**Kick-off: turntable for rail transfer carts**

Factories that move heavy loads between bays on rail transfer carts need to send a cart onto a track that crosses at right angles. We will offer them an electric turntable that sits in a round pit, about 60 a year. Each is built to order for one plant, so it must adjust on site to ordinary concrete.

**Load.** 25 t including the cart, on two equal axles 2 m apart, entering from either end. Carts brake with up to 25 kN along the rails. People and hand trucks cross the deck, with up to 5 kN on one wheel.

**Fit.** The deck is 3 m across, in a pit of 3,040 mm. The pit floor lies no more than 950 mm below the rail head. A 700 x 700 mm inspection shaft at the side is the only way in. Gauge is 1,435 mm. The track layer brings 43 kg/m rail, 140 mm high with a 114 mm foot, which must end flush with the deck.

**Turning.** A quarter turn takes at most 30 s, and the deck may keep turning one way without limit. Rails line up within 3 mm. The deck stays put when power fails and while a cart drives on.

**Supply and surroundings.** 380 V three-phase, 3 kW of motors, IP54. Dirt and water get into these pits.

**Delivery.** The whole turntable weighs under 4.5 t, and a mobile crane sets it down from above.

**Cost.** Works cost should stay near 20,000 euros, without track, control cabinet or pit.

We have an ordinary fabrication and machine shop: paint booth, lathes, presses, saws, welding bays, plate cutting and mills, with nothing that machines a piece over 2 m. Nearby suppliers offer forgings, mouldings, gears, springs, castings, heat treatment, extrusions and plating.

---

**An axle on the end of the deck**

The hardest moment is entry, not the full cart in the middle. One axle brings 12.5 t, or 123 kN, to the end of the deck rails, 1,298 mm from the cross axis. Whatever supports the deck must stop it tipping there. With the other axle also on, 2 m further in, the nearer supports carry their highest load.

**Wheels on a ring, or one large bearing**

A central slewing bearing would take the tipping moment and leave the pit floor clear. But it would see 123 kN x 1.3 m = 160 kN m, so it needs a large machined seat and a deck built as a deep cantilever. That works against the cost aim and the 950 mm depth. I put the deck on four wheels that run on a ring rail of 1,200 mm radius. The centre then only locates.

Wheels spaced evenly, at 45 degrees to the track, would stand 849 mm from the cross axis and leave 449 mm of overhang. I place them at 53.5 degrees from the cross axis. They then stand 965 mm out and within 39 mm of the deck rail's line, and the overhang drops to 333 mm.

The entering axle now tips with 123 x 0.333 = 41 kN m. The turning part is budgeted at 2.8 t, which resists with 27 kN m. That isn't enough.

**Holding the far wheels down**

A leaving cart that brakes with 25 kN on its last axle is worse still: that thrust, 0.40 m above the pivot bearing, adds 10 kN m. To keep a margin of 1.4 there, the deck needs another (1.4 x 51 - 27) / 0.965 = 46 kN to hold it down. As ballast that is 4.7 t, which breaks the mass limit.

Instead, disc springs pull the deck down at the pivot. Two in series, pressed 6 mm together, would give 32 kN by catalogue, but only 26 kN with the height 1.5 mm out, and then nothing is left under braking. So each is doubled: two nested pairs in series give 64 kN, and 52 kN at that error. Even then they add 52 x 0.965 = 50 kN m, and the margin is 77/51 = 1.5. With the same pull, the 45-degree layout would have hardly any.

The pivot is a hollow kingpin under the deck, sliding in a spherical roller bearing on a pedestal. It takes braking thrust and spring pull but no deck weight, so the deck can follow the ring rail. At 25 kN the 120 mm journal is bent to about 10 MPa at its root. The most loaded of the pedestal's eight M24 anchors sees about 14 kN from that thrust, plus up to 9 kN from the springs. At their highest pull, 74 kN, the 19 mm pivot seat reaches about 200 MPa in S355, and the pivot bearing's static rating is about twice its load.

**A shallow frame**

Two box girders lie under the deck rails, joined by four cross beams. A cart wheel of 61 kN midway between two turntable wheels gives 61 x 1.93 / 4 = 29 kN m, and the springs' pull adds 10. With a section modulus near 730 cm³, that is about 53 MPa in S355. The plate between the girder's webs is also the floor of the rail channel, 140 mm below the deck, so the rail ends flush. The channel is 155 mm wide and leaves a 52 mm flangeway. Pockets beside it give room for M20 clip studs.

The deck plate is 9.5 mm S235. In its largest panel, about 1,090 x 610 mm, a 5 kN hand-truck wheel gives roughly 110 MPa.

A small wheel could drop into the sixteen clip pockets and four lifting wells, so flush covers of 9.5 mm S355 close them. Sunken M6 screws hold each one, in a tab welded into the pocket or in the lifting rib. The well covers are slotted for the lifting lugs, which reach to 1 mm below the surface. A 5 kN wheel at the free edge of a pocket cover, taken by the outer 60 mm alone, gives 5 x 160 / 4 = 200 N m and about 220 MPa. A well cover also rests on the rib at both ends of its slot, 114 mm apart, and is stressed less.

Nearly everything here is flat plate, laser cut and welded. At 60 a year this needs no dies, and a changed pit costs only a new cutting file. The skirt and drum are cut as strips and rolled.

**Wheels that must point at the centre**

With both axles on, the nearer two wheels carry about 104 kN each. A 350 mm wheel on the 70 mm rail then sees about 550 MPa of line contact; its slight crown shortens the contact and raises this. Wheels are cast 42CrMo4, turned and hardened. The ring rail is cut to its curve from tempered 42CrMo4 plate, so its flat face is the running surface. Each axle runs in two 22216 bearings, at 52 kN each, with a static rating more than four times that.

A wheel that doesn't aim at the kingpin scrubs. We can't machine the whole deck, so accuracy has to come from setting. Each wheel unit hangs under a pad faced before welding. Two shim packs set height and camber. M20 bolts in 24 mm holes let the unit swivel 7 mrad each way. Once it is aimed, pad and bracket are reamed together for two dowels.

**Two drives on one side**

Rolling resistance at 1.5 % of 337 kN is 5.1 kN, or 890 N m at one wheel. A 1.5 kW motor gives 10.2 x 198 x 0.94 = 1,900 N m, so one drive has the torque. It doesn't have sure grip: one wheel over a low spot in the rail carries little. The two wheels on one side together always carry half the weight, because the cart is centred across the gauge. At a friction of 0.10 that pair pulls 17 kN loaded and 4.6 kN empty, where 1.4 kN is needed. So I drive two, without springing any wheel.

The bought helical-bevel reducers hang on the axles. A torque arm with a rubber bush holds each one, and its pin sits in slots that allow for shimming and aiming. The wheel turns at 7.1 r/min and the deck at 1.03.

Each motor has a 12 N m spring brake, which holds 2,380 N m at the wheel, inside the reducer's 2,700.

**Power and position across an endless joint**

A cable loop would limit the turning, so a twelve-way slip ring sits on the kingpin's tip. It carries three phases and two brake cores for each motor, and two earths. Motor cables rise through the kingpin's 56 mm bore. The position switches stand on the pedestal and only their flags turn, so no signal crosses the joint. From either side, the first switch calls for creep speed and the second for the stop. A third tells the main track from the cross track.

**Building it, and reaching it later**

The deck is welded face down. Kingpin, housed bearing, springs and wheel units go on in the shop. On site, ring rail and pedestal are levelled, anchored and grouted. The crane lifts the deck by four eyes in wells, each sized for a 4.75 t shackle, and a cone on the kingpin finds the pedestal. The fitter measures the gap under the bearing housing and pushes in split shims 6 mm thinner. Drawing the housing down then loads the springs. Once the track layer has clipped the rails down, the covers are screwed on.

From the shaft there is 430 mm between ring rail and skirt. Slip ring, switches, drives and grease nipples are reached that way. Wells drain outside the ring rail, and lip seals close the wheel bearings.

**Check against the brief**

- 25 t: to be tested. Girders and bearings hold in these sums; the stresses in the crowned treads, brackets and welds are still to be worked out, and then need a load test.
- Axle at the rail end: to be tested. The spring pull depends on height, and an error of 1.5 mm is estimated to leave 52 to 74 kN. At 52 kN the margin against tipping is 77/41 = 1.9 while the cart rolls, and 1.5 if a leaving cart brakes with 25 kN on its last axle.
- Braking, 25 kN: to be tested. Kingpin and anchor bolts hold in these sums, but pull-out depends on each plant's concrete.
- Hand truck, 5 kN: met. The plate carries it at about 110 MPa, and the covers over pockets and wells at no more than about 220 MPa in S355.
- Deck and pit: met, 3,000 mm across with 20 mm all round.
- Depth: met, 826 mm against 950.
- Ordinary concrete: to be tested on site. Ring rail and pedestal are levelled and grouted, and pivot shims of 2 to 17 mm take up about 7.5 mm either way between them.
- Gauge and flush rail: met. Rails centred 752.5 mm out, with 70 mm heads, leave 2 x 752.5 - 70 = 1,435 mm, and the channel is as deep as the rail is high, 140 mm.
- Quarter turn: to be tested. It takes 15 s at full speed and an estimated 20 s with creep, which leaves 10 s for drawing the bolt and driving it home.
- Endless turning: met. The slip ring carries all the power, the switches stand still, and the deck has no end stop.
- Rails within 3 mm: to be tested. Scatter of the stop, play at the pivot and the deck's give under an entering axle must together stay within that at the rail ends.
- Staying put: missed while a cart drives on. The brakes close without power, but during entry only one braked wheel is well loaded. Its brake could hold about 12.5 kN sideways at the rail end, but friction of 0.10 limits that to about 8.5 kN. The model has no locking bolt; this is the weakest point. Before release, a bolt must be added on the fixed side. It must be home before a cart may drive on or off, and drawn before the drives may start; the sideways force on it, its size, its drive and its mounting are still to be worked out.
- Supply: met, 380 V and 2 x 1.5 kW.
- IP54: met; the slip ring is the lowest, at IP54.
- Dirt and water: drains and seals are provided, to be proved in service. The slip ring's shaft ends 143 mm above the pit floor and can't stand in water, so the buyer must be asked for a pit drain.
- Mass: budget 3.29 t. Welded brackets and drives may bring it to 3.7 t, still under 4.5 t. To be weighed.
- Crane lift: to be tested. The four eyes take 4.75 t shackles, against less than 1 t on each if all share the load, or 2 t if two carry it, before the slope of the slings.
- Access: to be tested. A fitter can reach everything that is set or greased through the 430 mm gap, but the deck has no hatch, and to change a 99 kg reducer it may have to be lifted. Before release, a way to bring one out through the shaft must be worked out, or a hatch added.
- Cost: not costed. Material, bought parts and shop hours have yet to be added up against the 20,000 euros. Wheels instead of a slewing bearing, flat plate, bought drives and setting by shims serve it.

design.py (build123d, millimetres) builds the pieces and their assembly, and ends with product, the parts list, where each made piece names the folder of its shop programs. Its other words: bodies: what moves as one, the first standing still; joins: how the copies of a body hold; joints: a tree, each at 0 in the pose drawn; couples: gears, screws, belts and cables; order: each copy with the way it comes from, and how far; show: about six seconds of the product at work; stands: false if it is held, hung or bolted down; mounted: what a wall, door or bench holds; planet: wheels on a carrier; carries: the load of its use; yearly: how many are made in a year; spec: the ratings, loads, sizes and flows of such a product; drives: what moves each axis; tools: tool points with their payload; unit: two parts of one bought reducer or screw; harnesses: wires and cables with their ends, holds and runs, cut to length. Part 1 of 3:

FILE: design.py
"""Pit-mounted electric turntable for rail transfer carts: 3 m deck, 25 t, two driven wheels of four."""

import math

from build123d import *


# Stock plate, named for the nearest metric thickness
T3, T5, T6, T10, T13, T16, T19 = 3.04, 4.76, 6.35, 9.53, 12.7, 15.88, 19.05
FACED_T = 25  # one-inch plate after facing
ROOT_GAP = 0.1  # where a cut edge is welded to a rolled shell
CLEAR = {5: 5.5, 6: 6.6, 8: 9, 10: 11, 12: 13.5, 16: 17.5, 20: 22}  # ISO 273 clearance holes

# The pit is 3040 across. A covered inspection shaft of 700 x 700 opens into its side; from there a fitter passes
# between ring rail and skirt (430 clear) to the slip ring, sockets, switches, drives and grease nipples

# Ring rail on the pit floor, laid on site
TRACK_R = 1200
RAIL_W, RAIL_H = 70, 38.1
RAIL_ARCS = 4
SOLE_COUNT, SOLE_L, SOLE_W, SOLE_T = 16, 190, 120, 38.1
SOLE_HOLE_D, SOLE_HOLE_PITCH = 20, 136  # for M16 foundation anchors; the rail is levelled on them to 1 mm, then grouted up to its underside
TRACK_Z = SOLE_T + RAIL_H

# Deck
DECK_R = 1500
DECK_Z = TRACK_Z + 750
PLATE_Z = DECK_Z - T10
SKIRT_R, SKIRT_H = 1475, 310
FRAME_R = SKIRT_R - T10 - ROOT_GAP
CHANNEL_X, CHANNEL_W, CHANNEL_DEPTH = 743, 155, 140
# Standard gauge on GB 2585 rail of 43 kg/m: 140 high, foot 114. It lies flush with the deck, toward the outer wall, and leaves a flangeway of 52.
GAUGE, RAIL_HEAD = 1435, 70
DECK_RAIL_X = (GAUGE + RAIL_HEAD) / 2
CHANNEL_IN, CHANNEL_OUT = CHANNEL_X - CHANNEL_W / 2, CHANNEL_X + CHANNEL_W / 2
FLOOR_Z = DECK_Z - CHANNEL_DEPTH
WALL_H = PLATE_Z - FLOOR_Z
POCKET_NEAR, POCKET_FAR, POCKET_L = 450, 1020, 150
POCKET_YS = (-POCKET_FAR, -POCKET_NEAR, POCKET_NEAR, POCKET_FAR)
LEDGE, TOOTH_W = 12, 10
STUD_OFFSET, STUD_L = 100, 100  # each side of the rail's middle
LIFT_X, LIFT_Y, LIFT_D, LIFT_LEDGE = 1150, 340, 180, 7
LUG_W, LUG_SLOPE = 110, 25
# Flush covers close pockets and wells, with M6 cap screws sunk in counterbores
FLUSH_PLAY, POCKET_TAB, WELL_SCREW_X, SINK_D, SINK_DEPTH = 1, 30, 73, 11, 6.5
# Each eye takes a 4.75 t bow shackle (EN 13889: jaw 32, inside length 71, pin 22 x 100). Under its rim the well widens, so that the pin
# draws right out. Its floor keeps dirt off the ring rail below, and drains outside the rail
EYE_D, EYE_DEPTH = 32, 42
SLEEVE_R, SLEEVE_H, WELL_RIM_W, WELD_LAND = 150, 100, 20, 8
WELL_DRAIN_D, WELL_DRAIN_AT = 8, (135, 30)

# Frame under the deck: two box girders and four cross beams
GIRDER_W, FLANGE_W, WEB_H = 370, 430, 272
WEB_IN, WEB_OUT = CHANNEL_X - GIRDER_W / 2 - T13, CHANNEL_X + GIRDER_W / 2 + T13
WEB_Z = PLATE_Z - WEB_H
FRAME_Z = WEB_Z - T16
END_BEAM_Y, BEAM_FLANGE_W, RIB_Y = 965, 120, 700
BEAM_FLANGE_L = 2 * CHANNEL_X - FLANGE_W
DIAPHRAGM_YS = (-END_BEAM_Y, -RIB_Y, -LIFT_Y, 0, LIFT_Y, RIB_Y, END_BEAM_Y)
RIB_TIP_H, SNIPE, DRAIN_D = 220, 20, 30
WINDOW_X, WINDOW_W, WINDOW_L = 375, 200, 400
STRINGER_X = 217
LUG_PLATE_W, LUG_RIB_H = 180, 100

# Wheel units. In a unit's frame the axle is z, pointing outward; y is up and x runs along the rail.
WHEEL_AZIMUTH = 53.5
WHEEL_ANGLES = (180 + WHEEL_AZIMUTH, 180 - WHEEL_AZIMUTH, WHEEL_AZIMUTH, 360 - WHEEL_AZIMUTH)
DRIVEN = 2
WHEEL_R, WHEEL_W, CROWN = 175, 100, 0.3
RIM_R, HUB_R, DISC_T = 140, 68, 36
WHEEL_SINK = 0.03  # the deck's weight presses the treads into the rail
AXLE_Z = TRACK_Z + WHEEL_R - WHEEL_SINK
BRACKET_W = 280
BRACKET_IN = FRAME_Z - FACED_T - T3 - T19 - AXLE_Z  # from the axle to the top plate and to both end plates
BRACKET_DROP = 80  # the back plate ends so far under the axle
BOX_Z = 100  # middle of web, seat, box and bearing
SEAT, SEAT_R, SEAT_W = 105, 55, 80
SEAT_BACK = SEAT + T13
RIB_L, RIB_W, LEVEL_RIB_YS = BRACKET_IN - SEAT_BACK, (SEAT_W - T13) / 2, (18, -BRACKET_DROP)
GUSSET_TIP, GUSSET_TIP_R, GUSSET_EYE, GUSSET_EYE_D = (58, 92), 25, (26, 80), 30
BOX_BOLT, NUT_WINDOW_W, NUT_WINDOW_H, NUT_ARCH_R = 115, 60, 50, 20
PAD_L, PAD_BOLT_X, PAD_BOLT_Z, SHIM_W, DOWEL_D, DOWEL_L = 620, 275, 95, 110, 16, 45
PAD_BOLTS = [(x, z) for x in (-PAD_BOLT_X, PAD_BOLT_X) for z in (-PAD_BOLT_Z, PAD_BOLT_Z)]
PAD_DOWELS = [(-PAD_BOLT_X, 0), (PAD_BOLT_X, 0)]
DOWEL_PIN_D = DOWEL_D + 0.01  # m6, in holes reamed H7
KEEPER_OFFSET, KEEPER_D, KEEPER_T = 19, 30, 2.5  # a large washer laps each dowel's end, so that it can't drop out
KEEPER_SCREWS = [(x, z + KEEPER_OFFSET) for x, z in PAD_DOWELS]
AIMING_HOLE_D = 24  # ISO 273 coarse for M20: a unit swivels 7 mrad each way

BOX_R, BOX_W, BOX_DRAFT, BOSS_FILLET = 94, 76, 1.5, 2.5
FOOT_W, FOOT_FACE, FOOT_UNDER, FOOT_END = 70, 100, 68, 160
SPOT_D, SPOT_AT = 38, 70
KEY_W, KEY_T, KEY_L = 44.45, 9.525, 195
GROOVE_W, GROOVE_AT = KEY_W + 0.3, SEAT - KEY_T
NIPPLE_ANGLE = -45
BEARING_D, BEARING_OD, BEARING_W, LOCATING_T = 80, 140, 33, 5  # ISO 15 size 22216
BOX_BORE = BEARING_OD + 0.03  # H7
COVER_D, COVER_T, COVER_PCD, COVER_SCREWS = 180, 9, 160, 4
SPIGOT_D, SPIGOT_L = BEARING_OD - 0.08, (BOX_W - BEARING_W) / 2 - LOCATING_T - 0.05
SPACER_OD, SEAL_OD, SEAL_W, SEAL_LIP = 100, 120, 12, 5  # DIN 3760 100 x 120 x 12
SPACER_L = BOX_Z - BEARING_W / 2 - WHEEL_W / 2
LAND_D, DRIVE_SEAL_OD, DRIVE_SEAL_W = 70, 90, 10  # DIN 3760 70 x 90 x 10
WHEEL_BORE, COLLAR_D, COLLAR_W = 90, 100, 8
WHEEL_SEAT_D, JOURNAL_D = WHEEL_BORE + 0.09, BEARING_D + 0.02  # s6 and m6
JOURNAL_END, AXLE_END, RELIEF_W, RELIEF_D, NUT_PITCH = 112, 135, 4, 77, 2  # M80 x 2 for a KM 16 locknut
TAB_T, TAB_SLOT = 1.75, (10, 3.5)
WHEEL_KEY = (25, 14, 70, 9)  # DIN 6885: width, height, length, depth in the shaft
DRIVE_KEY = (18, 11, 160, 7)
MOTOR_KEY = (8, 7, 40, 4)
KEY_GRIP = 0.03  # keyseats in the axles are P9
STUB_FILLET = 1.5

# Helical-bevel reducers, size 87, each with an IEC 90L B5 brake motor
REDUCER_Z, REDUCER_FACE = -295, 115
HOLLOW_D, HOLLOW_OD, HOLLOW_L = 60, 85, 240
DRIVE_END = REDUCER_Z - HOLLOW_L / 2 + 3
END_TAP_DEPTH, END_WASHER_D, END_WASHER_T = 42, 80, 12
THIRD_X, THIRD_Y, MOTOR_X, MOTOR_Y = 72, 96, 350, 15
INPUT_STAGE, BEVEL_STAGE, OUTPUT_STAGE = (1.5, 11, 97), (3, 11, 48), (3, 13, 67)  # module, pinion, wheel
MOTOR_FLANGE_D, MOTOR_PCD, MOTOR_SPIGOT, MOTOR_SHAFT = 200, 165, 130, 24
MOTOR_R, MOTOR_L, MOTOR_RPM, MOTOR_TORQUE = 90, 410, 1400, 10.2
MOTOR_BEARING_ZS, BRAKE_Z = (5, 237), 256
TBOX, TBOX_Z, TBOX_FLOOR, TBOX_RIM, TBOX_GLAND_X, LID_PITCH = 130, 135, 96, 146, 120, 114
FACE_D, FACE_PCD, FACE_SCREWS = 215, 180, 6
ARM_L, ARM_ANGLE, ARM_EYE_D, ARM_BORE = 330, 140, 90, 100
ARM_Z = REDUCER_Z - REDUCER_FACE - T16 / 2
BUSH_OD, BUSH_L, PIN_D = 55, 70, 25
ARM_FLOAT, BUSH_FLOAT = 8, 5  # each way, along the arm and along the pin
ARM_EYE_BORE, FORK_GAP, FORK_T = BUSH_OD - 0.08, BUSH_L + 2 * BUSH_FLOAT, T16
PIN_GRIP = FORK_GAP + 2 * FORK_T + 1.5

# Pivot. The wheels carry all the weight. A kingpin under the deck slides in a self-aligning bearing on the pedestal,
# so it holds the centre, and the deck follows the ring rail
PIVOT_D, PIVOT_OD, PIVOT_W, PIVOT_ABUTMENT = 120, 180, 46, 168  # ISO 15 size 23024
KINGPIN_D, HOUSING_BORE = PIVOT_D - 0.05, PIVOT_OD - 0.03  # f7 and N7: the side load turns with the inner ring
PIVOT_SEAT_D, PIVOT_SEAT_BORE, PILOT_PLAY, PILOT_L = 480, 90, 0.4, 6
KINGPIN_FLANGE_D, KINGPIN_FLANGE_T, KINGPIN_PCD, KINGPIN_FILLET = 200, 20, 166, 4
KINGPIN_L, KINGPIN_BORE, PIVOT_DROP = 202, 56, 86
NECK_D, NECK_END, NECK_FILLET, KINGPIN_THREAD = 91, 172, 1.5, 90  # M90 x 2 for a KM 18 locknut
HOUSING_D, HOUSING_T, HOUSING_PILOT_D, HOUSING_BARREL_D, HOUSING_PCD = 280, 18, 210, 200, 245
HOUSING_TOP, HOUSING_MIDDLE, HOUSING_FOOT, HOUSING_LEAD = 41, 8, -47, 8  # from the flange's underside; the middle is the bearing's
PIVOT_SCREWS, PIVOT_SHIM_D, PIVOT_SHIM_SPLIT = 8, 300, 4
KINGPIN_Z = FRAME_Z - T19
PIVOT_Z = KINGPIN_Z - PIVOT_DROP

DISC_OD, DISC_BORE, DISC_SPRING_T, DISC_FREE_H, DISC_FITTED_H = 180, 92, 6, 11.1, 8.1  # DIN 2093 B 180
DISC_PAIR_H = DISC_FITTED_H + DISC_SPRING_T  # two nested springs; two such pairs stand in series
SPRING_ROOM_D = DISC_OD + 6
THRUST_OD, THRUST_H, NECK_PLAY, JOURNAL_PROUD = 133, 21, 0.3, 1
THRUST_RECESS = JOURNAL_PROUD + 2 * (DISC_FREE_H - DISC_FITTED_H)
NOSE_D, NOSE_TIP_D, NOSE_H, NOSE_LAND = 196, 120, 23, 7
THRUST_Z = PIVOT_Z - PIVOT_W / 2 - THRUST_H
NOSE_Z = THRUST_Z - 2 * DISC_PAIR_H - NOSE_H

# Pedestal
DRUM_R, PEDESTAL_R, PEDESTAL_RIBS = 250, 325, 12
BAY = 360 / PEDESTAL_RIBS
SOCKET_AZIMUTH = 129  # the bay between two ribs where the supply comes in
PEDESTAL_H = PIVOT_Z - HOUSING_MIDDLE - T10
DRUM_H = PEDESTAL_H - T19
# Eight M24 foundation anchors, clocked to miss the stay and the supply cable. Over each, a hole in the top flange
# passes drill, rod, washer and a 36 mm socket on a straight extension
FOOT_BORE, ANCHOR_PCD, ANCHOR_D, ANCHORS, ANCHOR_TURN, ANCHOR_ACCESS_D = 250, 380, 28, 8, 10, 62
# Three openings in the back of the drum, for the supply cable, the slip ring and its stay
HAND_HOLE_W = 100
HAND_HOLES = [(180, 16, 130), (180 + BAY, 60, 290), (180 + 2 * BAY, 120, 230)]  # degrees from the seam, sill, height

# Electrics
SLIP_D, SLIP_L, SLIP_PCD, SLIP_SHAFT_L, SLIP_WAYS = 56, 140, 74, 165, 12
SLIP_FLANGE_D, SLIP_FLANGE_T, SLIP_SHAFT_D, SLIP_TAP_DEPTH = 90, 6, 25, 13
SLIP_SOCKET_R, SLIP_SOCKET_H, SLIP_SOCKET_ANGLES = 13, 18, (-45, 135)
SLIP_EARTH_R, SLIP_EARTH_ANGLE, SLIP_EARTH_D = 20, 45, 9
SLIP_Z = KINGPIN_Z - KINGPIN_L
LEVER_L, LEVER_Z, LEVER_T, PEG_D, PEG_L = 50, -155, 6, 8, 30
STAY_W, FORK_W, FORK_PLAY, STAY_SCREW_XS = 50, 12, 12, (275, 305)
STAY_Z = SLIP_Z + LEVER_Z - (PEG_L + T6) / 2
STAY_LEDGE_XS = (260, 320)
SOCKET_PLATE_X, SOCKET_PLATE_Z, SOCKET_PLATE_H = 305, 220, 150
SOCKET_FOOT, SOCKET_PITCH_X, SOCKET_PITCH_Y = (52, 94), 40, 82  # surface housing of a heavy-duty connector, size 10 B
SOCKET_Y, SOCKET_HOLES = -30, [(x * SOCKET_PITCH_X / 2, y * SOCKET_PITCH_Y / 2) for y in (-1, 1) for x in (-1, 1)]
DISTRIBUTOR_Y, DISTRIBUTOR_HOLES, PORTS, PORT_PITCH = 40, [(0, -62), (0, 62)], 4, 28
EARTH_AT = (10, 52)
# Two switches stand a flag's width apart. From either side, the first one covered calls for creep and the second for the stop.
# A third, further out, sees only the two long flags: it tells the main track from the cross track, with no count to lose.
SWITCH_AZIMUTH, FLAG_COUNT = 135, 4
FLAG_X, FLAG_W, FLAG_TAB, FLAG_H, FLAG_BEND_R = 395, 120, 55, 85, 6
VANE_L, LONG_VANE_L = 50, 105
FLAG_SCREW_X, FLAG_SCREW_PITCH = 360, 36
SWITCH_X, TRACK_SWITCH_X, SWITCH_GAP = 420, 475, 4  # the switches' nuts set this gap with any shim pack under the pivot
SWITCH_SPOTS = [(SWITCH_X, -FLAG_W / 2), (SWITCH_X, FLAG_W / 2), (TRACK_SWITCH_X, 0)]
SWITCH_SET = 5  # each way in its slot, to set the stop from that side
SWITCH_D, SWITCH_HOLE_D, SWITCH_L = 18, 18.5, 62
SWITCH_Z = FRAME_Z - FLAG_H - SWITCH_GAP
SHELF_X, SHELF_L, SHELF_W, SHELF_SCREW_X, SHELF_SCREW_PITCH, EAR_W = 330, 170, 170, 350, 50, 90
CABLE_D, SUPPLY_D, CABLE_Z, CABLE_HOLE_D = 10, 13.4, 620, 80
TRAY_LEG, TRAY_L, CLIP_OFFSET = 50.8, 330, 16
TRAY_CLIP, TRAY_EARTH = 270, 310  # along the tray from the cross beam
TRAY_Z = CABLE_Z - 24
PLATE_CLIP, GIRDER_CLIP, CLIP_HEADINGS = (-500, 110), (-700, 215), (160, 145)  # the rear motor's cable, under the frame
BOND_X, BOND_CLIP_Y, BOND_SCREW_Y = 420, 235, 320  # the deck's earth wire, under the centre plate
BOND_D = 4.2
FOOT_CLIP_X = 222

TRACK_RATIO = TRACK_R / WHEEL_R
STAGE_RATIOS = [wheel / pinion for _, pinion, wheel in (OUTPUT_STAGE, BEVEL_STAGE, INPUT_STAGE)]
REDUCER_RATIO = math.prod(STAGE_RATIOS)

ON_BASE = (Align.CENTER, Align.CENTER, Align.MIN)
HANGING = (Align.CENTER, Align.CENTER, Align.MAX)
ON_EDGE = (Align.CENTER, Align.MIN)


def chord(offset):
    """Half the chord inside the skirt, at that distance from the centre."""
    return math.sqrt(FRAME_R**2 - offset**2)


def polar(r, degrees):
    return r * math.cos(math.radians(degrees)), r * math.sin(math.radians(degrees))


def bolt_circle(diameter, count, turn=0):
    """Evenly spaced holes that straddle the x axis, or a line turned from it."""
    return [polar(diameter / 2, turn + (k + 0.5) * 360 / count) for k in range(count)]


def chamfered(profile):
    """The corners of a closed profile; a third number on a point is its chamfer."""
    points = []
    for before, here, after in zip(profile[-1:] + profile[:-1], profile, profile[1:] + profile[:1]):
        if len(here) == 2:
            points.append(here)
            continue
        for other in (before, after):
            share = here[2] / math.dist(here[:2], other[:2])
            points.append((here[0] + (other[0] - here[0]) * share, here[1] + (other[1] - here[1]) * share))
    return points


def half_section(profile, plane=Plane.XZ):
    """The sketch of a round piece from its (radius, z) corners."""
    with BuildSketch(plane) as sketch:
        with BuildLine():
            Polyline(chamfered(profile), close=True)
        make_face()
    return sketch.sketch


def band(inner_r, outer_r, z0, z1):
    return half_section([(inner_r, z0), (outer_r, z0), (outer_r, z1), (inner_r, z1)])


def circles_at(piece, z):
    """The round edges at that height, smallest first."""
    return piece.edges().filter_by(GeomType.CIRCLE).filter_by_position(Axis.Z, z - 0.01, z + 0.01).sort_by(SortBy.RADIUS)


def turned(profile):
    with BuildPart() as piece:
        revolve(half_section(profile), Axis.Z)
    return piece.part


def ring(bore, outside, height):
    with BuildPart() as piece:
        Cylinder(outside / 2, height, align=ON_BASE)
        Hole(bore / 2)
    return piece.part


def strip(length, height, thickness):
    """A plain rectangle of plate, with its origin in the middle of its lower edge."""
    with BuildPart() as piece:
        with BuildSketch():
            Rectangle(length, height, align=ON_EDGE)
        extrude(amount=thickness)
    return piece.part


def angle_section(leg_x, leg_y, thickness, radius):
    """A plate bent square, with its outer corner at the origin and its legs along +x and +y."""
    with BuildSketch() as sketch:
        Polygon((0, 0), (leg_x, 0), (leg_x, thickness), (thickness, thickness), (thickness, leg_y), (0, leg_y), align=None)
        fillet(sketch.vertices().sort_by_distance((thickness, thickness, 0))[0], radius)
        fillet(sketch.vertices().sort_by_distance((0, 0, 0))[0], radius + thickness)
    return sketch.sketch


# Deck skin


def channel_openings():
    """Both channels in plan, with the clip pockets and their ledges."""
    ledge_from, ledge_to = CHANNEL_W / 2 + TOOTH_W, GIRDER_W / 2 + LEDGE
    with BuildSketch() as sketch:
        with Locations((-CHANNEL_X, 0), (CHANNEL_X, 0)):
            Rectangle(CHANNEL_W, 2 * DECK_R)
            with Locations([(0, y) for y in POCKET_YS]):
                Rectangle(GIRDER_W, POCKET_L)
                with GridLocations(ledge_from + ledge_to, 0, 2, 1):
                    Rectangle(ledge_to - ledge_from, POCKET_L + 2 * LEDGE)
    return sketch.sketch


def make_middle_plate():
    with BuildPart() as plate:
        with BuildSketch():
            Circle(DECK_R)
            Rectangle(2 * CHANNEL_X, 3 * DECK_R, mode=Mode.INTERSECT)
            add(channel_openings(), mode=Mode.SUBTRACT)
        extrude(amount=T10)
    return plate.part


def make_side_plate():
    with BuildPart() as plate:
        with BuildSketch():
            Circle(DECK_R)
            split(bisect_by=Plane.YZ.offset(CHANNEL_X))
            add(channel_openings(), mode=Mode.SUBTRACT)
            with Locations((LIFT_X, -LIFT_Y), (LIFT_X, LIFT_Y)):
                Circle(LIFT_D / 2, mode=Mode.SUBTRACT)
        extrude(amount=T10)
    return plate.part


# The four skirt arcs meet under the outer edges of the rail notches.
NOTCH_NEAR = math.degrees(math.asin(CHANNEL_IN / SKIRT_R))
NOTCH_FAR = math.degrees(math.asin(CHANNEL_OUT / (SKIRT_R - T10)))
END_ARC, SIDE_ARC = 2 * NOTCH_FAR, 180 - 2 * NOTCH_FAR


def make_side_skirt():
    with BuildPart() as skirt:
        revolve(band(SKIRT_R - T10, SKIRT_R, 0, SKIRT_H), Axis.Z, SIDE_ARC)
    return skirt.part


def make_end_skirt():
    with BuildPart() as skirt:
        revolve(band(SKIRT_R - T10, SKIRT_R, 0, SKIRT_H - WALL_H), Axis.Z, END_ARC)
        revolve(band(SKIRT_R - T10, SKIRT_R, SKIRT_H - WALL_H, SKIRT_H).rotate(Axis.Z, NOTCH_FAR - NOTCH_NEAR), Axis.Z, 2 * NOTCH_NEAR)
    return skirt.part


SLEEVE_START = math.degrees(math.asin((T19 + ROOT_GAP) / 2 / SLEEVE_R))
SLEEVE_ARC = 180 - 2 * SLEEVE_START


def make_sleeve_half():
    with BuildPart() as sleeve:
        revolve(band(SLEEVE_R, SLEEVE_R + T6, 0, SLEEVE_H), Axis.Z, SLEEVE_ARC)
    return sleeve.part


def beside_rib(radius):
    """What lies of a disc on one side of a lifting rib."""
    with BuildSketch() as sketch:
        Circle(radius)
        with Locations((0, T19 / 2)):
            Rectangle(3 * radius, radius, align=ON_EDGE, mode=Mode.INTERSECT)
    return sketch.sketch


def make_well_rim():
    """It stiffens the top plate round a lifting hole, where it stands in as a ledge."""
    mouth = LIFT_D / 2 - LIFT_LEDGE
    with BuildPart() as rim:
        with BuildSketch():
            add(beside_rib(mouth + WELL_RIM_W))
            Circle(mouth, mode=Mode.SUBTRACT)
        extrude(amount=T6)
    return rim.part


def make_well_floor():
    with BuildPart() as floor:
        extrude(beside_rib(SLEEVE_R + T6 + WELD_LAND), T6)
        with Locations(WELL_DRAIN_AT):
            Hole(WELL_DRAIN_D / 2)
    return floor.part


# Girders with their rail channels

STUDS = [(DECK_RAIL_X + side * STUD_OFFSET, y) for side in (-1, 1) for y in POCKET_YS]
END_WALL_Y = POCKET_FAR + POCKET_L / 2
INNER_END_L, OUTER_END_L = chord(CHANNEL_IN) - END_WALL_Y, chord(CHANNEL_OUT + T10) - END_WALL_Y


def girder_plan(width):
    with BuildSketch() as sketch:
        Circle(FRAME_R)
        with Locations((CHANNEL_X, 0)):
            Rectangle(width, 2 * DECK_R, mode=Mode.INTERSECT)
    return sketch.sketch


def make_channel_floor():
    with BuildPart() as floor:
        extrude(girder_plan(GIRDER_W), T19)
        with Locations(STUDS):
            Hole(20 / 2)  # M20
    return floor.part


FLANGE_CLIP_HOLE = (-GIRDER_CLIP[0], -GIRDER_CLIP[1])  # used on the left girder only


def make_girder_flange():
    with BuildPart() as flange:
        extrude(girder_plan(FLANGE_W), T16)
        with Locations([(CHANNEL_X, side * (LIFT_Y + RIB_Y) / 2) for side in (-1, 1)]):
            Hole(DRAIN_D / 2)
        with Locations(FLANGE_CLIP_HOLE):
            Hole(6 / 2)  # M6
    return flange.part


def make_inner_web():
    return strip(2 * chord(WEB_IN + T13), WEB_H, T13)


def make_outer_web():
    return strip(2 * chord(WEB_OUT), WEB_H, T13)


def make_diaphragm_plate():
    with BuildPart() as diaphragm:
        with BuildSketch() as outline:
            Rectangle(GIRDER_W, FLOOR_Z - T19 - WEB_Z, align=ON_EDGE)
            chamfer(outline.vertices(), SNIPE)
        extrude(amount=T13)
    return diaphragm.part


def make_middle_wall():
    return strip(2 * POCKET_NEAR - POCKET_L, WALL_H, T10)


def make_bay_wall():
    return strip(POCKET_FAR - POCKET_NEAR - POCKET_L, WALL_H, T10)


def make_inner_end_wall():
    return strip(INNER_END_L, WALL_H, T10)


def make_outer_end_wall():
    return strip(OUTER_END_L, WALL_H, T10)


CHEEK_L = (GIRDER_W - CHANNEL_W) / 2 - T10


def make_pocket_cheek():
    return strip(CHEEK_L, WALL_H, T13)


POCKET_TAB_X = (GIRDER_W - POCKET_TAB) / 2  # from the channel's middle


def make_pocket_tab():
    """Welded to the girder's web, it takes the screw of a pocket cover."""
    with BuildPart() as tab:
        Box(POCKET_TAB, POCKET_TAB, T13, align=HANGING)
        Hole(6 / 2)  # M6
    return tab.part


def make_pocket_cover():
    """It lies on the pocket's ledges. Its tongue fits between two teeth of the deck plate, which keep it out of the channel."""
    edge, shoulder, end = CHANNEL_W / 2, CHANNEL_W / 2 + TOOTH_W + FLUSH_PLAY, GIRDER_W / 2 + LEDGE - FLUSH_PLAY
    with BuildPart() as plate:
        with BuildSketch():
            with Locations((edge, 0)):
                Rectangle(end - edge, POCKET_L - 2 * FLUSH_PLAY, align=(Align.MIN, Align.CENTER))
            with Locations((shoulder, 0)):
                Rectangle(end - shoulder, POCKET_L + 2 * LEDGE - 2 * FLUSH_PLAY, align=(Align.MIN, Align.CENTER))
        extrude(amount=T10)
        with Locations((POCKET_TAB_X, 0, T10)):
            Hole(CLEAR[6] / 2)
            Hole(SINK_D / 2, SINK_DEPTH)
    return plate.part


def make_well_cover():
    """Slotted for the lifting lug. It lies on the well's rim and on the rib at both ends of the lug."""
    with BuildPart() as plate:
        with BuildSketch():
            Circle(LIFT_D / 2 - FLUSH_PLAY)
            Rectangle(LUG_W + 4 * FLUSH_PLAY, T19 + 4 * FLUSH_PLAY, mode=Mode.SUBTRACT)
        extrude(amount=T10)
        with Locations((-WELL_SCREW_X, 0, T10), (WELL_SCREW_X, 0, T10)):
            Hole(CLEAR[6] / 2)
            Hole(SINK_D / 2, SINK_DEPTH)
    return plate.part


# Beams, ribs and pads


def beam_web(length):
    with BuildSketch() as sketch:
        Rectangle(length, WEB_H, align=ON_EDGE)
        chamfer(sketch.vertices(), SNIPE)
    return sketch.sketch


def make_cross_beam():
    with BuildPart() as beam:
        extrude(beam_web(2 * WEB_IN), T13)
    return beam.part


def make_gland_beam():
    """The cross beam that the motor cable passes."""
    with BuildPart() as beam:
        extrude(beam_web(2 * WEB_IN), T13)
        with Locations((0, CABLE_Z - WEB_Z)):
            Hole(20 / 2)  # M20 x 1.5
    return beam.part


def make_stringer():
    with BuildPart() as stringer:
        with BuildSketch():
            add(beam_web(2 * LIFT_Y - T13))
            with Locations((0, WEB_H / 2)):
                SlotOverall(260, 130, mode=Mode.SUBTRACT)  # hand hole for the motor cable
        extrude(amount=T13)
    return stringer.part


def make_beam_flange():
    return strip(BEAM_FLANGE_L, BEAM_FLANGE_W, T16)


FLAG_ANGLES = [SWITCH_AZIMUTH + k * 360 / FLAG_COUNT for k in range(FLAG_COUNT)]
FLAG_SCREWS = [tuple(Vector(FLAG_SCREW_X, side * FLAG_SCREW_PITCH / 2).rotate(Axis.Z, a))[:2] for a in FLAG_ANGLES for side in (-1, 1)]
BOND_CLIP, BOND_SCREW = (BOND_X + CLIP_OFFSET, BOND_CLIP_Y), (BOND_X, BOND_SCREW_Y)
WIRING_HOLES = [PLATE_CLIP, BOND_CLIP, BOND_SCREW]


def make_centre_plate():
    with BuildPart() as plate:
        with BuildSketch():
            Rectangle(BEAM_FLANGE_L, 2 * LIFT_Y + BEAM_FLANGE_W)
            with GridLocations(2 * WINDOW_X, 0, 2, 1):
                RectangleRounded(WINDOW_W, WINDOW_L, 50, mode=Mode.SUBTRACT)
            Circle(CABLE_HOLE_D / 2, mode=Mode.SUBTRACT)
        extrude(amount=T16)
        with Locations(WIRING_HOLES):
            Hole(6 / 2)  # M6
        with Locations(FLAG_SCREWS):
            Hole(8 / 2)  # M8
    return plate.part


def rib_outline(y, thickness):
    """A rib from the girder's outer web to the skirt, which one edge touches; the weld fills the vee."""
    length = chord(y + thickness / 2) + ROOT_GAP - WEB_OUT
    with BuildSketch() as sketch:
        Polygon((0, 0), (length, WEB_H - RIB_TIP_H), (length, WEB_H), (0, WEB_H), align=None)
        chamfer(sketch.vertices().group_by(Axis.Y)[-1] + sketch.vertices().group_by(Axis.Y)[0], SNIPE)
    return sketch.sketch


def make_long_rib():
    with BuildPart() as rib:
        extrude(rib_outline(0, T10), T10)
    return rib.part


def make_short_rib():
    with BuildPart() as rib:
        extrude(rib_outline(RIB_Y, T10), T10)
    return rib.part


def make_lifting_rib():
    with BuildPart() as rib:
        with BuildSketch():
            add(rib_outline(LIFT_Y, T19))
            with Locations((LIFT_X - WEB_OUT, WEB_H)):
                Trapezoid(LUG_W, T10 - 1, LUG_SLOPE, align=ON_EDGE)
            with Locations((LIFT_X - WEB_OUT, DECK_Z - EYE_DEPTH - WEB_Z)):
                Circle(EYE_D / 2, mode=Mode.SUBTRACT)
        extrude(amount=T19)
        with Locations([Pos(LIFT_X - WEB_OUT + side * WELL_SCREW_X, WEB_H, T19 / 2) * Rot(-90, 0, 0) for side in (-1, 1)]):
            Hole(6 / 2, 15)  # M6
            Hole(5 / 2, 18)
    return rib.part


def pad(thickness, bolt_d):
    with BuildPart() as plate:
        with BuildSketch():
            RectangleRounded(PAD_L, BRACKET_W, 15)
        extrude(amount=thickness)
        with Locations(PAD_BOLTS):
            Hole(bolt_d / 2)
        with Locations(PAD_DOWELS):
            Hole(DOWEL_D / 2)  # H7
    return plate.part


def make_wheel_pad():
    """Faced before welding, as no machine takes the whole deck; the shims take up what welding leaves"""
    return pad(FACED_T, 20)  # M20


def make_wheel_shim():
    """One pack over each web of a bracket, so that the two set height and camber. It slides out past the slackened bolts. Drawn as one sheet"""
    with BuildPart() as shim:
        with BuildSketch():
            RectangleRounded(PAD_L, SHIM_W, 10)
            with Locations((-PAD_BOLT_X, -SHIM_W / 2), (PAD_BOLT_X, -SHIM_W / 2)):
                SlotCenterToCenter(SHIM_W, CLEAR[20], rotation=90, mode=Mode.SUBTRACT)
        extrude(amount=T3)
    return shim.part


ARM_EYE = polar(ARM_L, ARM_ANGLE)
LUG_DROP = FRAME_Z - AXLE_Z - ARM_EYE[1]
PIN_SLOT_W = PIN_D + 0.5


def make_torque_lug():
    """Its slot points at the axle. The flanks take the torque, and the pin follows the wheel unit as that is shimmed and aimed."""
    with BuildPart() as lug:
        with BuildSketch() as outline:
            Polygon((-28, -34), (28, -34), (55, LUG_DROP), (-55, LUG_DROP), align=None)
            fillet(outline.vertices().group_by(Axis.Y)[0], 25)
            SlotCenterToCenter(2 * ARM_FLOAT, PIN_SLOT_W, rotation=ARM_ANGLE, mode=Mode.SUBTRACT)
        extrude(amount=FORK_T)
    return lug.part


LUG_PLATE_L = END_BEAM_Y - LIFT_Y - BEAM_FLANGE_W


def make_lug_plate():
    """With its rib, a tee between two cross beams that carries the rear drive's torque lugs."""
    return strip(LUG_PLATE_W, LUG_PLATE_L, T16)


def make_lug_rib():
    return strip(END_BEAM_Y - LIFT_Y - T13, LUG_RIB_H, T13)


def make_cable_tray():
    with BuildPart() as tray:
        with BuildSketch():
            Rectangle(TRAY_LEG, T6, align=Align.MIN)
            Rectangle(T6, TRAY_LEG, align=Align.MIN)
        extrude(amount=TRAY_L)
        with Locations([Pos(TRAY_LEG / 2, 0, z) * Rot(90, 0, 0) for z in (TRAY_CLIP, TRAY_EARTH)]):
            Hole(6 / 2)  # M6
    return tray.part


# Wheel brackets


def make_bracket_top():
    """The finished unit is swivelled on its bolts until the axle points at the kingpin. Only then are top and pad reamed together and dowelled."""
    with BuildPart() as top:
        add(pad(T19, AIMING_HOLE_D))
        with Locations(KEEPER_SCREWS):
            Hole(10 / 2)  # M10
    return top.part


def make_bracket_web():
    with BuildPart() as web:
        with BuildSketch() as outline:
            Polygon((-BRACKET_IN, -FOOT_END), (-SEAT_BACK, -FOOT_END), (-SEAT_BACK, SEAT_BACK),
                    (BRACKET_IN, SEAT_BACK), (BRACKET_IN, BRACKET_IN), (-BRACKET_IN, BRACKET_IN), align=None)
            fillet(outline.vertices().sort_by_distance((-SEAT_BACK, SEAT_BACK, 0))[0], SEAT_R + T13 - 1)
            with Locations((BOX_BOLT, SEAT_BACK)):
                RectangleRounded(NUT_WINDOW_W, 2 * NUT_WINDOW_H, NUT_ARCH_R, mode=Mode.SUBTRACT)
            with Locations((-SEAT_BACK, -BOX_BOLT)):
                RectangleRounded(2 * NUT_WINDOW_H, NUT_WINDOW_W, 10, mode=Mode.SUBTRACT)
        extrude(amount=T13)
    return web.part


SEAT_HOLE = SEAT_BACK + BOX_BOLT


def make_seat_plate():
    """The bent plate that takes the bearing box. Its origin is the outer corner; the leg along x hangs down."""
    with BuildPart() as seat:
        extrude(angle_section(SEAT_BACK + FOOT_END, SEAT_BACK + BRACKET_IN, T13, SEAT_R), SEAT_W / 2, both=True)
        with Locations(Pos(SEAT_HOLE, 0, 0) * Rot(90, 0, 0), Pos(0, SEAT_HOLE, 0) * Rot(0, 90, 0)):
            Hole(CLEAR[20] / 2)
    return seat.part


def make_seat_key():
    """A bracket's four keys are welded last, bolted to a mandrel that has the grooves of both boxes and stands square to the top plate."""
    with BuildPart() as key:
        with Locations((FOOT_END - BOX_BOLT - KEY_L / 2, 0)):
            Box(KEY_L, KEY_W, KEY_T, align=ON_BASE)
        Hole(CLEAR[20] / 2)
    return key.part


def make_back_plate():
    return strip(BRACKET_W, BRACKET_IN + BRACKET_DROP, T10)


def make_front_plate():
    return strip(BRACKET_W, BRACKET_IN - SEAT, T10)


def make_bracket_rib():
    return strip(RIB_W, RIB_L, T10)


def make_bracket_gusset():
    """The upright rib over the axle. It widens round an eye, by which the wheel unit is slung."""
    with BuildPart() as gusset:
        with BuildSketch() as outline:
            Polygon((0, 0), (RIB_W, 0), GUSSET_TIP, (RIB_W, RIB_L), (0, RIB_L), align=None)
            fillet(outline.vertices().sort_by(Axis.X)[-1], GUSSET_TIP_R)
        extrude(amount=T10)
        with Locations(GUSSET_EYE):
            Hole(GUSSET_EYE_D / 2)
    return gusset.part


# Wheel sets

COVER_HOLES = bolt_circle(COVER_PCD, COVER_SCREWS)
COVER_TAP_DEPTH = 15
NIPPLE_TAP_DEPTH = 10


def box_outline():
    """The barrel, with one foot toward +y and one toward -x."""
    with BuildSketch() as outline:
        Polygon((-FOOT_FACE, -FOOT_END), (-FOOT_UNDER, -FOOT_END), (-FOOT_UNDER, 0), (0, FOOT_UNDER),
                (FOOT_END, FOOT_UNDER), (FOOT_END, FOOT_FACE), (-FOOT_FACE, FOOT_FACE), align=None)
        Circle(BOX_R)
        fillet([v for v in outline.vertices() if abs(math.hypot(v.X, v.Y) - BOX_R) < 0.01 and abs(v.Y) > 1], 8)
        fillet([v for v in outline.vertices() if math.hypot(v.X, v.Y) > FOOT_END], 5)
        fillet(outline.vertices().sort_by_distance((-FOOT_FACE, FOOT_FACE, 0))[0], SEAT_R + 10)
    return outline.sketch


def box_half(height):
    """One half of the casting, with the boss for a cover."""
    with BuildPart() as half:
        extrude(box_outline(), FOOT_W / 2, taper=BOX_DRAFT)
        with BuildSketch(Plane.XZ) as boss:
            Polygon((0, FOOT_W / 2 - 1), (COVER_D / 2 + BOSS_FILLET + 0.2, FOOT_W / 2 - 1), (COVER_D / 2 + BOSS_FILLET + 0.2, FOOT_W / 2), (COVER_D / 2, FOOT_W / 2),
                    (COVER_D / 2 - (height - FOOT_W / 2) * math.tan(math.radians(BOX_DRAFT)), height), (0, height), align=None)
            fillet(boss.vertices().sort_by_distance((COVER_D / 2, FOOT_W / 2, 0))[0], BOSS_FILLET)
        revolve(axis=Axis.Z)
    return half.part


def make_bearing_box():
    """A sand casting, parted across the axle."""
    feet = (Plane((BOX_BOLT, 0, 0), x_dir=(1, 0, 0), z_dir=(0, 1, 0)), Plane((0, -BOX_BOLT, 0), x_dir=(0, 1, 0), z_dir=(-1, 0, 0)))
    with BuildPart() as box:
        add(box_half(BOX_W / 2))
        with Locations([(x, y, BOX_W / 2) for x, y in COVER_HOLES]):
            Hole(8 / 2, COVER_TAP_DEPTH)  # M8
            Hole(6.8 / 2, COVER_TAP_DEPTH + 3)
        mirror(about=Plane.XY)
        revolve(half_section([(0, -BOX_W / 2), (BOX_BORE / 2 + 1, -BOX_W / 2), (BOX_BORE / 2, 1 - BOX_W / 2), (BOX_BORE / 2, BOX_W / 2 - 1),
                              (BOX_BORE / 2 + 1, BOX_W / 2), (0, BOX_W / 2)]), Axis.Z, mode=Mode.SUBTRACT)
        with Locations([foot.offset(GROOVE_AT) for foot in feet]):
            Box(4 * FOOT_END, GROOVE_W, KEY_T, align=ON_BASE, mode=Mode.SUBTRACT)
        with Locations([foot.offset(SPOT_AT) for foot in feet]):
            Cylinder(CLEAR[20] / 2, FOOT_FACE, align=ON_BASE, mode=Mode.SUBTRACT)
            Cylinder(SPOT_D / 2, 5, align=HANGING, mode=Mode.SUBTRACT)
        with Locations(Rot(0, 0, NIPPLE_ANGLE) * Pos(BOX_R, 0, 0) * Rot(0, 90, 0)):
            Hole(10 / 2, NIPPLE_TAP_DEPTH)  # M10 x 1
            Hole(9 / 2, BOX_R / 2)
    return box.part


def cover_profile(inside):
    """Flange from z = 0 up and spigot down; inside runs from the outer face back to the recess."""
    return [(SEAL_OD / 2, -SPIGOT_L, 1), (SPIGOT_D / 2, -SPIGOT_L, 1), (SPIGOT_D / 2, 0), (COVER_D / 2, 0, 0.5), (COVER_D / 2, COVER_T, 1), *inside]


BLIND_COVER = cover_profile([(0, COVER_T), (0, 1), (SEAL_OD / 2, 1)])
OPEN_COVER = cover_profile([(SPACER_OD / 2 + 1, COVER_T), (SPACER_OD / 2 + 1, COVER_T - SEAL_LIP), (SEAL_OD / 2, COVER_T - SEAL_LIP)])
DRIVE_COVER = cover_profile([(SEAL_OD / 2, COVER_T), (SEAL_OD / 2, COVER_T + SEAL_LIP, 1), (LAND_D / 2 + 1, COVER_T + SEAL_LIP), (LAND_D / 2 + 1, COVER_T),
                             (DRIVE_SEAL_OD / 2, COVER_T), (DRIVE_SEAL_OD / 2, COVER_T - DRIVE_SEAL_W, 1), (SEAL_OD / 2, COVER_T - DRIVE_SEAL_W)])


def cover(profile):
    with BuildPart() as piece:
        revolve(half_section(profile), Axis.Z)
        with Locations(COVER_HOLES):
            Hole(CLEAR[8] / 2)
    return piece.part


def make_blind_cover():
    return cover(BLIND_COVER)


def make_open_cover():
    return cover(OPEN_COVER)


def make_drive_cover():
    return cover(DRIVE_COVER)


TREAD_CHAMFER = 3
WHEEL_KEYWAY = WHEEL_BORE / 2 + 5.4  # DIN 6885 hub depth
WHEEL_HOLE = [(COLLAR_D / 2 + 1, WHEEL_W / 2), (COLLAR_D / 2 + 1, WHEEL_W / 2 - COLLAR_W), (WHEEL_BORE / 2 + 1, WHEEL_W / 2 - COLLAR_W),
              (WHEEL_BORE / 2, WHEEL_W / 2 - COLLAR_W - 1), (WHEEL_BORE / 2, 1 - WHEEL_W / 2), (WHEEL_BORE / 2 + 1, -WHEEL_W / 2)]


def wheel_recesses():
    """The cast hollows between hub and rim, with their draft."""
    rise, lean = WHEEL_W / 2 + 5, 5
    with BuildSketch(Plane.XZ) as sketch:
        Polygon((HUB_R + lean, DISC_T / 2), (RIM_R - lean, DISC_T / 2), (RIM_R, rise), (HUB_R, rise), align=None)
        fillet(sketch.vertices().group_by(Axis.Y)[0], 12)
        mirror(about=Plane.XZ)
    return sketch.sketch


def make_wheel():
    edge_r, edge_z = WHEEL_R - CROWN, WHEEL_W / 2 - TREAD_CHAMFER
    with BuildPart() as wheel:
        with BuildSketch(Plane.XZ):
            with BuildLine():
                Polyline((edge_r, edge_z), (edge_r - TREAD_CHAMFER, WHEEL_W / 2), *WHEEL_HOLE, (edge_r - TREAD_CHAMFER, -WHEEL_W / 2), (edge_r, -edge_z))
                ThreePointArc((edge_r, -edge_z), (WHEEL_R, 0), (edge_r, edge_z))
            make_face()
        revolve(axis=Axis.Z)
        revolve(wheel_recesses(), Axis.Z, mode=Mode.SUBTRACT)
        Box(WHEEL_KEYWAY, WHEEL_KEY[0], WHEEL_W, align=(Align.MIN, Align.CENTER, Align.CENTER), mode=Mode.SUBTRACT)
    return wheel.part


def journal(side):
    """From the wheel's face outward: bearing seat, relief and locknut thread."""
    return [(JOURNAL_D / 2, side * WHEEL_W / 2), (JOURNAL_D / 2, side * JOURNAL_END), (RELIEF_D / 2, side * JOURNAL_END),
            (RELIEF_D / 2, side * (JOURNAL_END + RELIEF_W)), (BEARING_D / 2, side * (JOURNAL_END + RELIEF_W)), (BEARING_D / 2, side * AXLE_END, 1.5)]


CENTRE_DEPTH = 6
CENTRE_R = CENTRE_DEPTH * math.tan(math.radians(30))
AXLE_MIDDLE = [*journal(-1)[::-1], (WHEEL_SEAT_D / 2, -WHEEL_W / 2, 1), (WHEEL_SEAT_D / 2, WHEEL_W / 2 - COLLAR_W),
               (COLLAR_D / 2, WHEEL_W / 2 - COLLAR_W), (COLLAR_D / 2, WHEEL_W / 2, 0.5), *journal(1), (CENTRE_R, AXLE_END), (0, AXLE_END - CENTRE_DEPTH)]
IDLER_AXLE = [(0, CENTRE_DEPTH - AXLE_END), (CENTRE_R, -AXLE_END), *AXLE_MIDDLE]
STUB_D, STUB_SHOULDER = HOLLOW_D - 0.03, REDUCER_Z + HOLLOW_L / 2
DRIVE_AXLE = [(0, DRIVE_END), (STUB_D / 2, DRIVE_END, 1), (STUB_D / 2, STUB_SHOULDER), (LAND_D / 2, STUB_SHOULDER, 1), (LAND_D / 2, -AXLE_END), *AXLE_MIDDLE]

# Keyseats on the +x side: middle, length, width, distance of the floor from the axis
AXLE_KEYSEATS = [(-COLLAR_W / 2, WHEEL_KEY[2], WHEEL_KEY[0] - KEY_GRIP, WHEEL_BORE / 2 - WHEEL_KEY[3]),
                 *[(side * (AXLE_END - 9), 30, TAB_SLOT[0], BEARING_D / 2 - TAB_SLOT[1]) for side in (-1, 1)]]
STUB_KEYSEAT = (REDUCER_Z, DRIVE_KEY[2], DRIVE_KEY[0] - KEY_GRIP, HOLLOW_D / 2 - DRIVE_KEY[3])


def keyseat(z, length, width, floor):
    with BuildSketch(Plane((floor, 0, z), x_dir=(0, 0, 1), z_dir=(1, 0, 0))) as sketch:
        SlotOverall(length, width)
    return sketch.sketch


def make_idler_axle():
    with BuildPart() as axle:
        revolve(half_section(IDLER_AXLE), Axis.Z)
        for seat in AXLE_KEYSEATS:
            extrude(keyseat(*seat), 20, mode=Mode.SUBTRACT)
    return axle.part


def make_drive_axle():
    with BuildPart() as axle:
        revolve(half_section(DRIVE_AXLE), Axis.Z)
        fillet(circles_at(axle, STUB_SHOULDER)[0], STUB_FILLET)
        for seat in (*AXLE_KEYSEATS, STUB_KEYSEAT):
            extrude(keyseat(*seat), 20, mode=Mode.SUBTRACT)
        with Locations((0, 0, DRIVE_END)):
            Hole(20 / 2, END_TAP_DEPTH)  # M20
            Hole(17.5 / 2, END_TAP_DEPTH + 8)
    return axle.part


SPACER_BORE = BEARING_D + 0.1
SPACER = [(SPACER_BORE / 2, 0, 1), (SPACER_OD / 2, 0, 1), (SPACER_OD / 2, SPACER_L, 1), (SPACER_BORE / 2, SPACER_L, 1)]


def make_spacer():
    return turned(SPACER)


END_SPIGOT_D = HOLLOW_D - 0.1  # centres the washer in the reducer's hollow shaft
END_WASHER = [(CLEAR[20] / 2, 0), (END_WASHER_D / 2, 0, 1), (END_WASHER_D / 2, END_WASHER_T, 0.5), (END_SPIGOT_D / 2, END_WASHER_T),
              (END_SPIGOT_D / 2, END_WASHER_T + 2, 0.5), (CLEAR[20] / 2, END_WASHER_T + 2)]


def make_end_washer():
    return turned(END_WASHER)


ARM_HOLES = bolt_circle(FACE_PCD, FACE_SCREWS)


def make_torque_arm():
    flank = math.degrees(math.acos((FACE_D - ARM_EYE_D) / 2 / ARM_L))
    hub = [Vector(polar(FACE_D / 2, turn)) for turn in (flank, 180, -flank)]
    eye = [Vector(ARM_L, 0) + Vector(polar(ARM_EYE_D / 2, turn)) for turn in (-flank, 0, flank)]
    with BuildPart() as arm:
        with BuildSketch():
            with BuildLine():
                ThreePointArc(hub)
                Line(hub[2], eye[0])
                ThreePointArc(eye)
                Line(eye[2], hub[0])
            make_face()
        extrude(amount=T16)
        Hole(ARM_BORE / 2)
        with Locations(Rot(0, 0, -ARM_ANGLE)), Locations(ARM_HOLES):
            Hole(CLEAR[12] / 2)
        with Locations((ARM_L, 0)):
            Hole(ARM_EYE_BORE / 2)
    return arm.part


PIN_SHANK_D, PIN_GROOVE_D, PIN_GROOVE_W = PIN_D - 0.04, 12, 1.35  # DIN 6799 groove
PIN_HEAD_D, PIN_HEAD_T, PIN_TIP_D = 35, 6, 16
PIN_GROOVE_Z, PIN_L = PIN_GRIP + 3.5, PIN_GRIP + 10
TORQUE_PIN = [(0, -PIN_HEAD_T), (PIN_HEAD_D / 2, -PIN_HEAD_T), (PIN_HEAD_D / 2, 0, 0.5), (PIN_SHANK_D / 2, 0), (PIN_SHANK_D / 2, PIN_GRIP, 1),
              (PIN_TIP_D / 2, PIN_GRIP), (PIN_TIP_D / 2, PIN_L, 1), (0, PIN_L)]


def make_torque_pin():
    with BuildPart() as pin:
        revolve(half_section(TORQUE_PIN), Axis.Z)
        revolve(band(PIN_GROOVE_D / 2, PIN_D, PIN_GROOVE_Z, PIN_GROOVE_Z + PIN_GROOVE_W), Axis.Z, mode=Mode.SUBTRACT)
    return pin.part


# Pedestal, pivot and ring rail

DRUM_IN = DRUM_R - T13
HAND_HOLE_ARC = math.degrees(HAND_HOLE_W / (DRUM_R - T13 / 2))
ANCHOR_HOLES = bolt_circle(ANCHOR_PCD, ANCHORS, ANCHOR_TURN)
HOUSING_TURN = ANCHOR_TURN + 1.5 * 360 / ANCHORS  # its screws stand between the access holes, and its shims draw out past the switches
KINGPIN_HOLES, HOUSING_HOLES = bolt_circle(KINGPIN_PCD, PIVOT_SCREWS), bolt_circle(HOUSING_PCD, PIVOT_SCREWS)
FLANGE_HOLES = bolt_circle(HOUSING_PCD, PIVOT_SCREWS, HOUSING_TURN)
SLIP_SCREWS = bolt_circle(SLIP_PCD, 4)
EAR_ANGLE = SWITCH_AZIMUTH - SOCKET_AZIMUTH
EAR_HOLES = [tuple(Vector(SHELF_SCREW_X, side * SHELF_SCREW_PITCH / 2).rotate(Axis.Z, EAR_ANGLE))[:2] for side in (-1, 1)]
FOOT_CLIP = (FOOT_CLIP_X, -CLIP_OFFSET)


def make_drum():
    """Rolled, with its seam at +x."""
    with BuildPart() as drum:
        revolve(band(DRUM_IN, DRUM_R, 0, DRUM_H), Axis.Z)
        for angle, sill, height in HAND_HOLES:
            opening = band(DRUM_IN - T13, DRUM_R + T13, sill, sill + height)
            revolve(opening.rotate(Axis.Z, angle - HAND_HOLE_ARC / 2), Axis.Z, HAND_HOLE_ARC, mode=Mode.SUBTRACT)
    return drum.part


def make_pedestal_rib():
    return strip(PEDESTAL_R - DRUM_R, DRUM_H, T13)

def make_foot_ring():
    with BuildPart() as foot:
        Cylinder(DRUM_IN - ROOT_GAP, T19, align=ON_BASE)
        Hole(FOOT_BORE / 2)
        with Locations(ANCHOR_HOLES):
            Hole(ANCHOR_D / 2)
        with Locations(FOOT_CLIP):
            Hole(6 / 2)  # M6
    return foot.part


def make_pedestal_flange():
    with BuildPart() as flange:
        with BuildSketch():
            Circle(PEDESTAL_R)
            with Locations(Rot(0, 0, EAR_ANGLE)):
                RectangleRounded(SHELF_SCREW_X + 25, EAR_W, 10, align=(Align.MIN, Align.CENTER))
            Circle((HOUSING_PILOT_D + PILOT_PLAY) / 2, mode=Mode.SUBTRACT)
        extrude(amount=T19)
        with Locations(ANCHOR_HOLES):
            Hole(ANCHOR_ACCESS_D / 2)
        with Locations(FLANGE_HOLES):
            Hole(16 / 2)  # M16
        with Locations(EAR_HOLES):
            Hole(8 / 2)  # M8
    return flange.part


def make_pivot_seat():
    """It needs no facing: the pivot bearing aligns itself to the kingpin."""
    with BuildPart() as seat:
        add(ring(PIVOT_SEAT_BORE, PIVOT_SEAT_D, T19))
        with Locations(KINGPIN_HOLES):
            Hole(16 / 2)  # M16
    return seat.part


KINGPIN_PILOT_D = PIVOT_SEAT_BORE - PILOT_PLAY
NECK_START, THREAD_START = PIVOT_DROP + PIVOT_W / 2 + JOURNAL_PROUD, NECK_END + RELIEF_W
KINGPIN = [(KINGPIN_BORE / 2, -PILOT_L, 3), (KINGPIN_PILOT_D / 2, -PILOT_L, 1), (KINGPIN_PILOT_D / 2, 0), (KINGPIN_FLANGE_D / 2, 0, 1),
           (KINGPIN_FLANGE_D / 2, KINGPIN_FLANGE_T), (KINGPIN_D / 2, KINGPIN_FLANGE_T), (KINGPIN_D / 2, NECK_START, 1), (NECK_D / 2, NECK_START),
           (NECK_D / 2, NECK_END), (KINGPIN_THREAD / 2, NECK_END), (KINGPIN_THREAD / 2, KINGPIN_L, 1.5), (KINGPIN_BORE / 2, KINGPIN_L, 1)]
KINGPIN_RELIEF_D = KINGPIN_THREAD - 1.5 * NUT_PITCH
KINGPIN_SLOT = (KINGPIN_L - 10, 34, TAB_SLOT[0], KINGPIN_THREAD / 2 - TAB_SLOT[1])


def make_kingpin():
    """Its greased journal slides in the pivot bearing, and its neck guides the disc springs. The cables pass its bore, and the slip ring goes on its tip once the deck is down."""
    with BuildPart() as pin:
        revolve(half_section(KINGPIN), Axis.Z)
        fillet(circles_at(pin, KINGPIN_FLANGE_T)[0], KINGPIN_FILLET)
        fillet(circles_at(pin, NECK_START)[0], NECK_FILLET)
        revolve(band(KINGPIN_RELIEF_D / 2, NECK_D, NECK_END, THREAD_START), Axis.Z, mode=Mode.SUBTRACT)
        extrude(keyseat(*KINGPIN_SLOT), 20, mode=Mode.SUBTRACT)
        with Locations(KINGPIN_HOLES):
            Hole(CLEAR[16] / 2)
        with Locations([(x, y, KINGPIN_L) for x, y in SLIP_SCREWS]):
            Hole(6 / 2, SLIP_TAP_DEPTH)  # M6
            Hole(5 / 2, SLIP_TAP_DEPTH + 3)
    return pin.part


HOUSING_SEAT, SPRING_ROOM_Z = HOUSING_MIDDLE + PIVOT_W / 2, HOUSING_MIDDLE - PIVOT_W / 2 - 5
PIVOT_HOUSING = [(SPRING_ROOM_D / 2, HOUSING_FOOT), (HOUSING_PILOT_D / 2, HOUSING_FOOT, HOUSING_LEAD), (HOUSING_PILOT_D / 2, 0), (HOUSING_D / 2, 0, 1),
                 (HOUSING_D / 2, HOUSING_T, 1), (HOUSING_BARREL_D / 2, HOUSING_T), (HOUSING_BARREL_D / 2, HOUSING_TOP, 2), (PIVOT_ABUTMENT / 2, HOUSING_TOP),
                 (PIVOT_ABUTMENT / 2, HOUSING_SEAT), (HOUSING_BORE / 2, HOUSING_SEAT), (HOUSING_BORE / 2, SPRING_ROOM_Z, 1), (SPRING_ROOM_D / 2, SPRING_ROOM_Z)]


def make_pivot_housing():
    """The bearing is pressed in from below, and the springs keep it up against the shoulder. The housing comes down into the pedestal with the deck."""
    with BuildPart() as housing:
        revolve(half_section(PIVOT_HOUSING), Axis.Z)
        with Locations(HOUSING_HOLES):
            Hole(CLEAR[16] / 2)
    return housing.part


NECK_BORE, THRUST_RECESS_D = NECK_D + NECK_PLAY, PIVOT_D + 1
THRUST_RING = [(NECK_BORE / 2, 0, 0.3), (THRUST_OD / 2, 0, 1), (THRUST_OD / 2, THRUST_H, 0.5), (THRUST_RECESS_D / 2, THRUST_H, 0.5),
               (THRUST_RECESS_D / 2, THRUST_H - THRUST_RECESS), (NECK_BORE / 2, THRUST_H - THRUST_RECESS, 2)]


def make_thrust_ring():
    """It carries the upper spring's thrust to the bearing's inner ring. The journal's end moves in its recess, and meets the floor only when the springs are slack."""
    return turned(THRUST_RING)


KINGPIN_NOSE = [(NECK_BORE / 2, 0, 1), (NOSE_TIP_D / 2, 0), (NOSE_D / 2, NOSE_H - NOSE_LAND), (NOSE_D / 2, NOSE_H, 0.5), (NECK_BORE / 2, NOSE_H, 0.3)]


def make_kingpin_nose():
    """The lower spring's seat. Its greased cone finds the pedestal's bore from 40 mm aside."""
    return turned(KINGPIN_NOSE)


def make_pivot_shim():
    """Half of a pack of 2 to 17 mm. With the deck on its wheels and the springs slack, it is made up 6 mm thinner than the gap under the housing
    and pushed in from the side; the housing's screws then close the gap and load the springs. Drawn as one sheet"""
    with BuildPart() as shim:
        add(ring(HOUSING_PILOT_D + 2, PIVOT_SHIM_D, T10))
        with Locations(HOUSING_HOLES):
            Hole(CLEAR[16] / 2)
        split(bisect_by=Plane.YZ.offset(PIVOT_SHIM_SPLIT / 2))
    return shim.part


STAY_SCREWS = [(x, 0) for x in STAY_SCREW_XS]


def make_slip_ring_stay():
    """Slid over the peg of the slip ring's lever and bolted last. The peg is free along the fork and up and down, so the ring's bearings take no side load."""
    mouth = LEVER_L - FORK_PLAY - PEG_D
    with BuildPart() as stay:
        with BuildSketch() as outline:
            with Locations((mouth, 0)):
                Rectangle(STAY_LEDGE_XS[1] - mouth, STAY_W, align=(Align.MIN, Align.CENTER))
                SlotCenterToCenter(2 * (LEVER_L + FORK_PLAY - mouth), FORK_W, mode=Mode.SUBTRACT)
            chamfer(outline.vertices().group_by(Axis.X)[0], PEG_D)
            with Locations(STAY_SCREWS):
                SlotCenterToCenter(8, CLEAR[8], rotation=90, mode=Mode.SUBTRACT)
        extrude(amount=T6)
    return stay.part


def bay_width(x):
    """The room between two pedestal ribs, at that distance from the axis."""
    half = math.radians(BAY / 2)
    return 2 * x * math.tan(half) - T13 / math.cos(half)
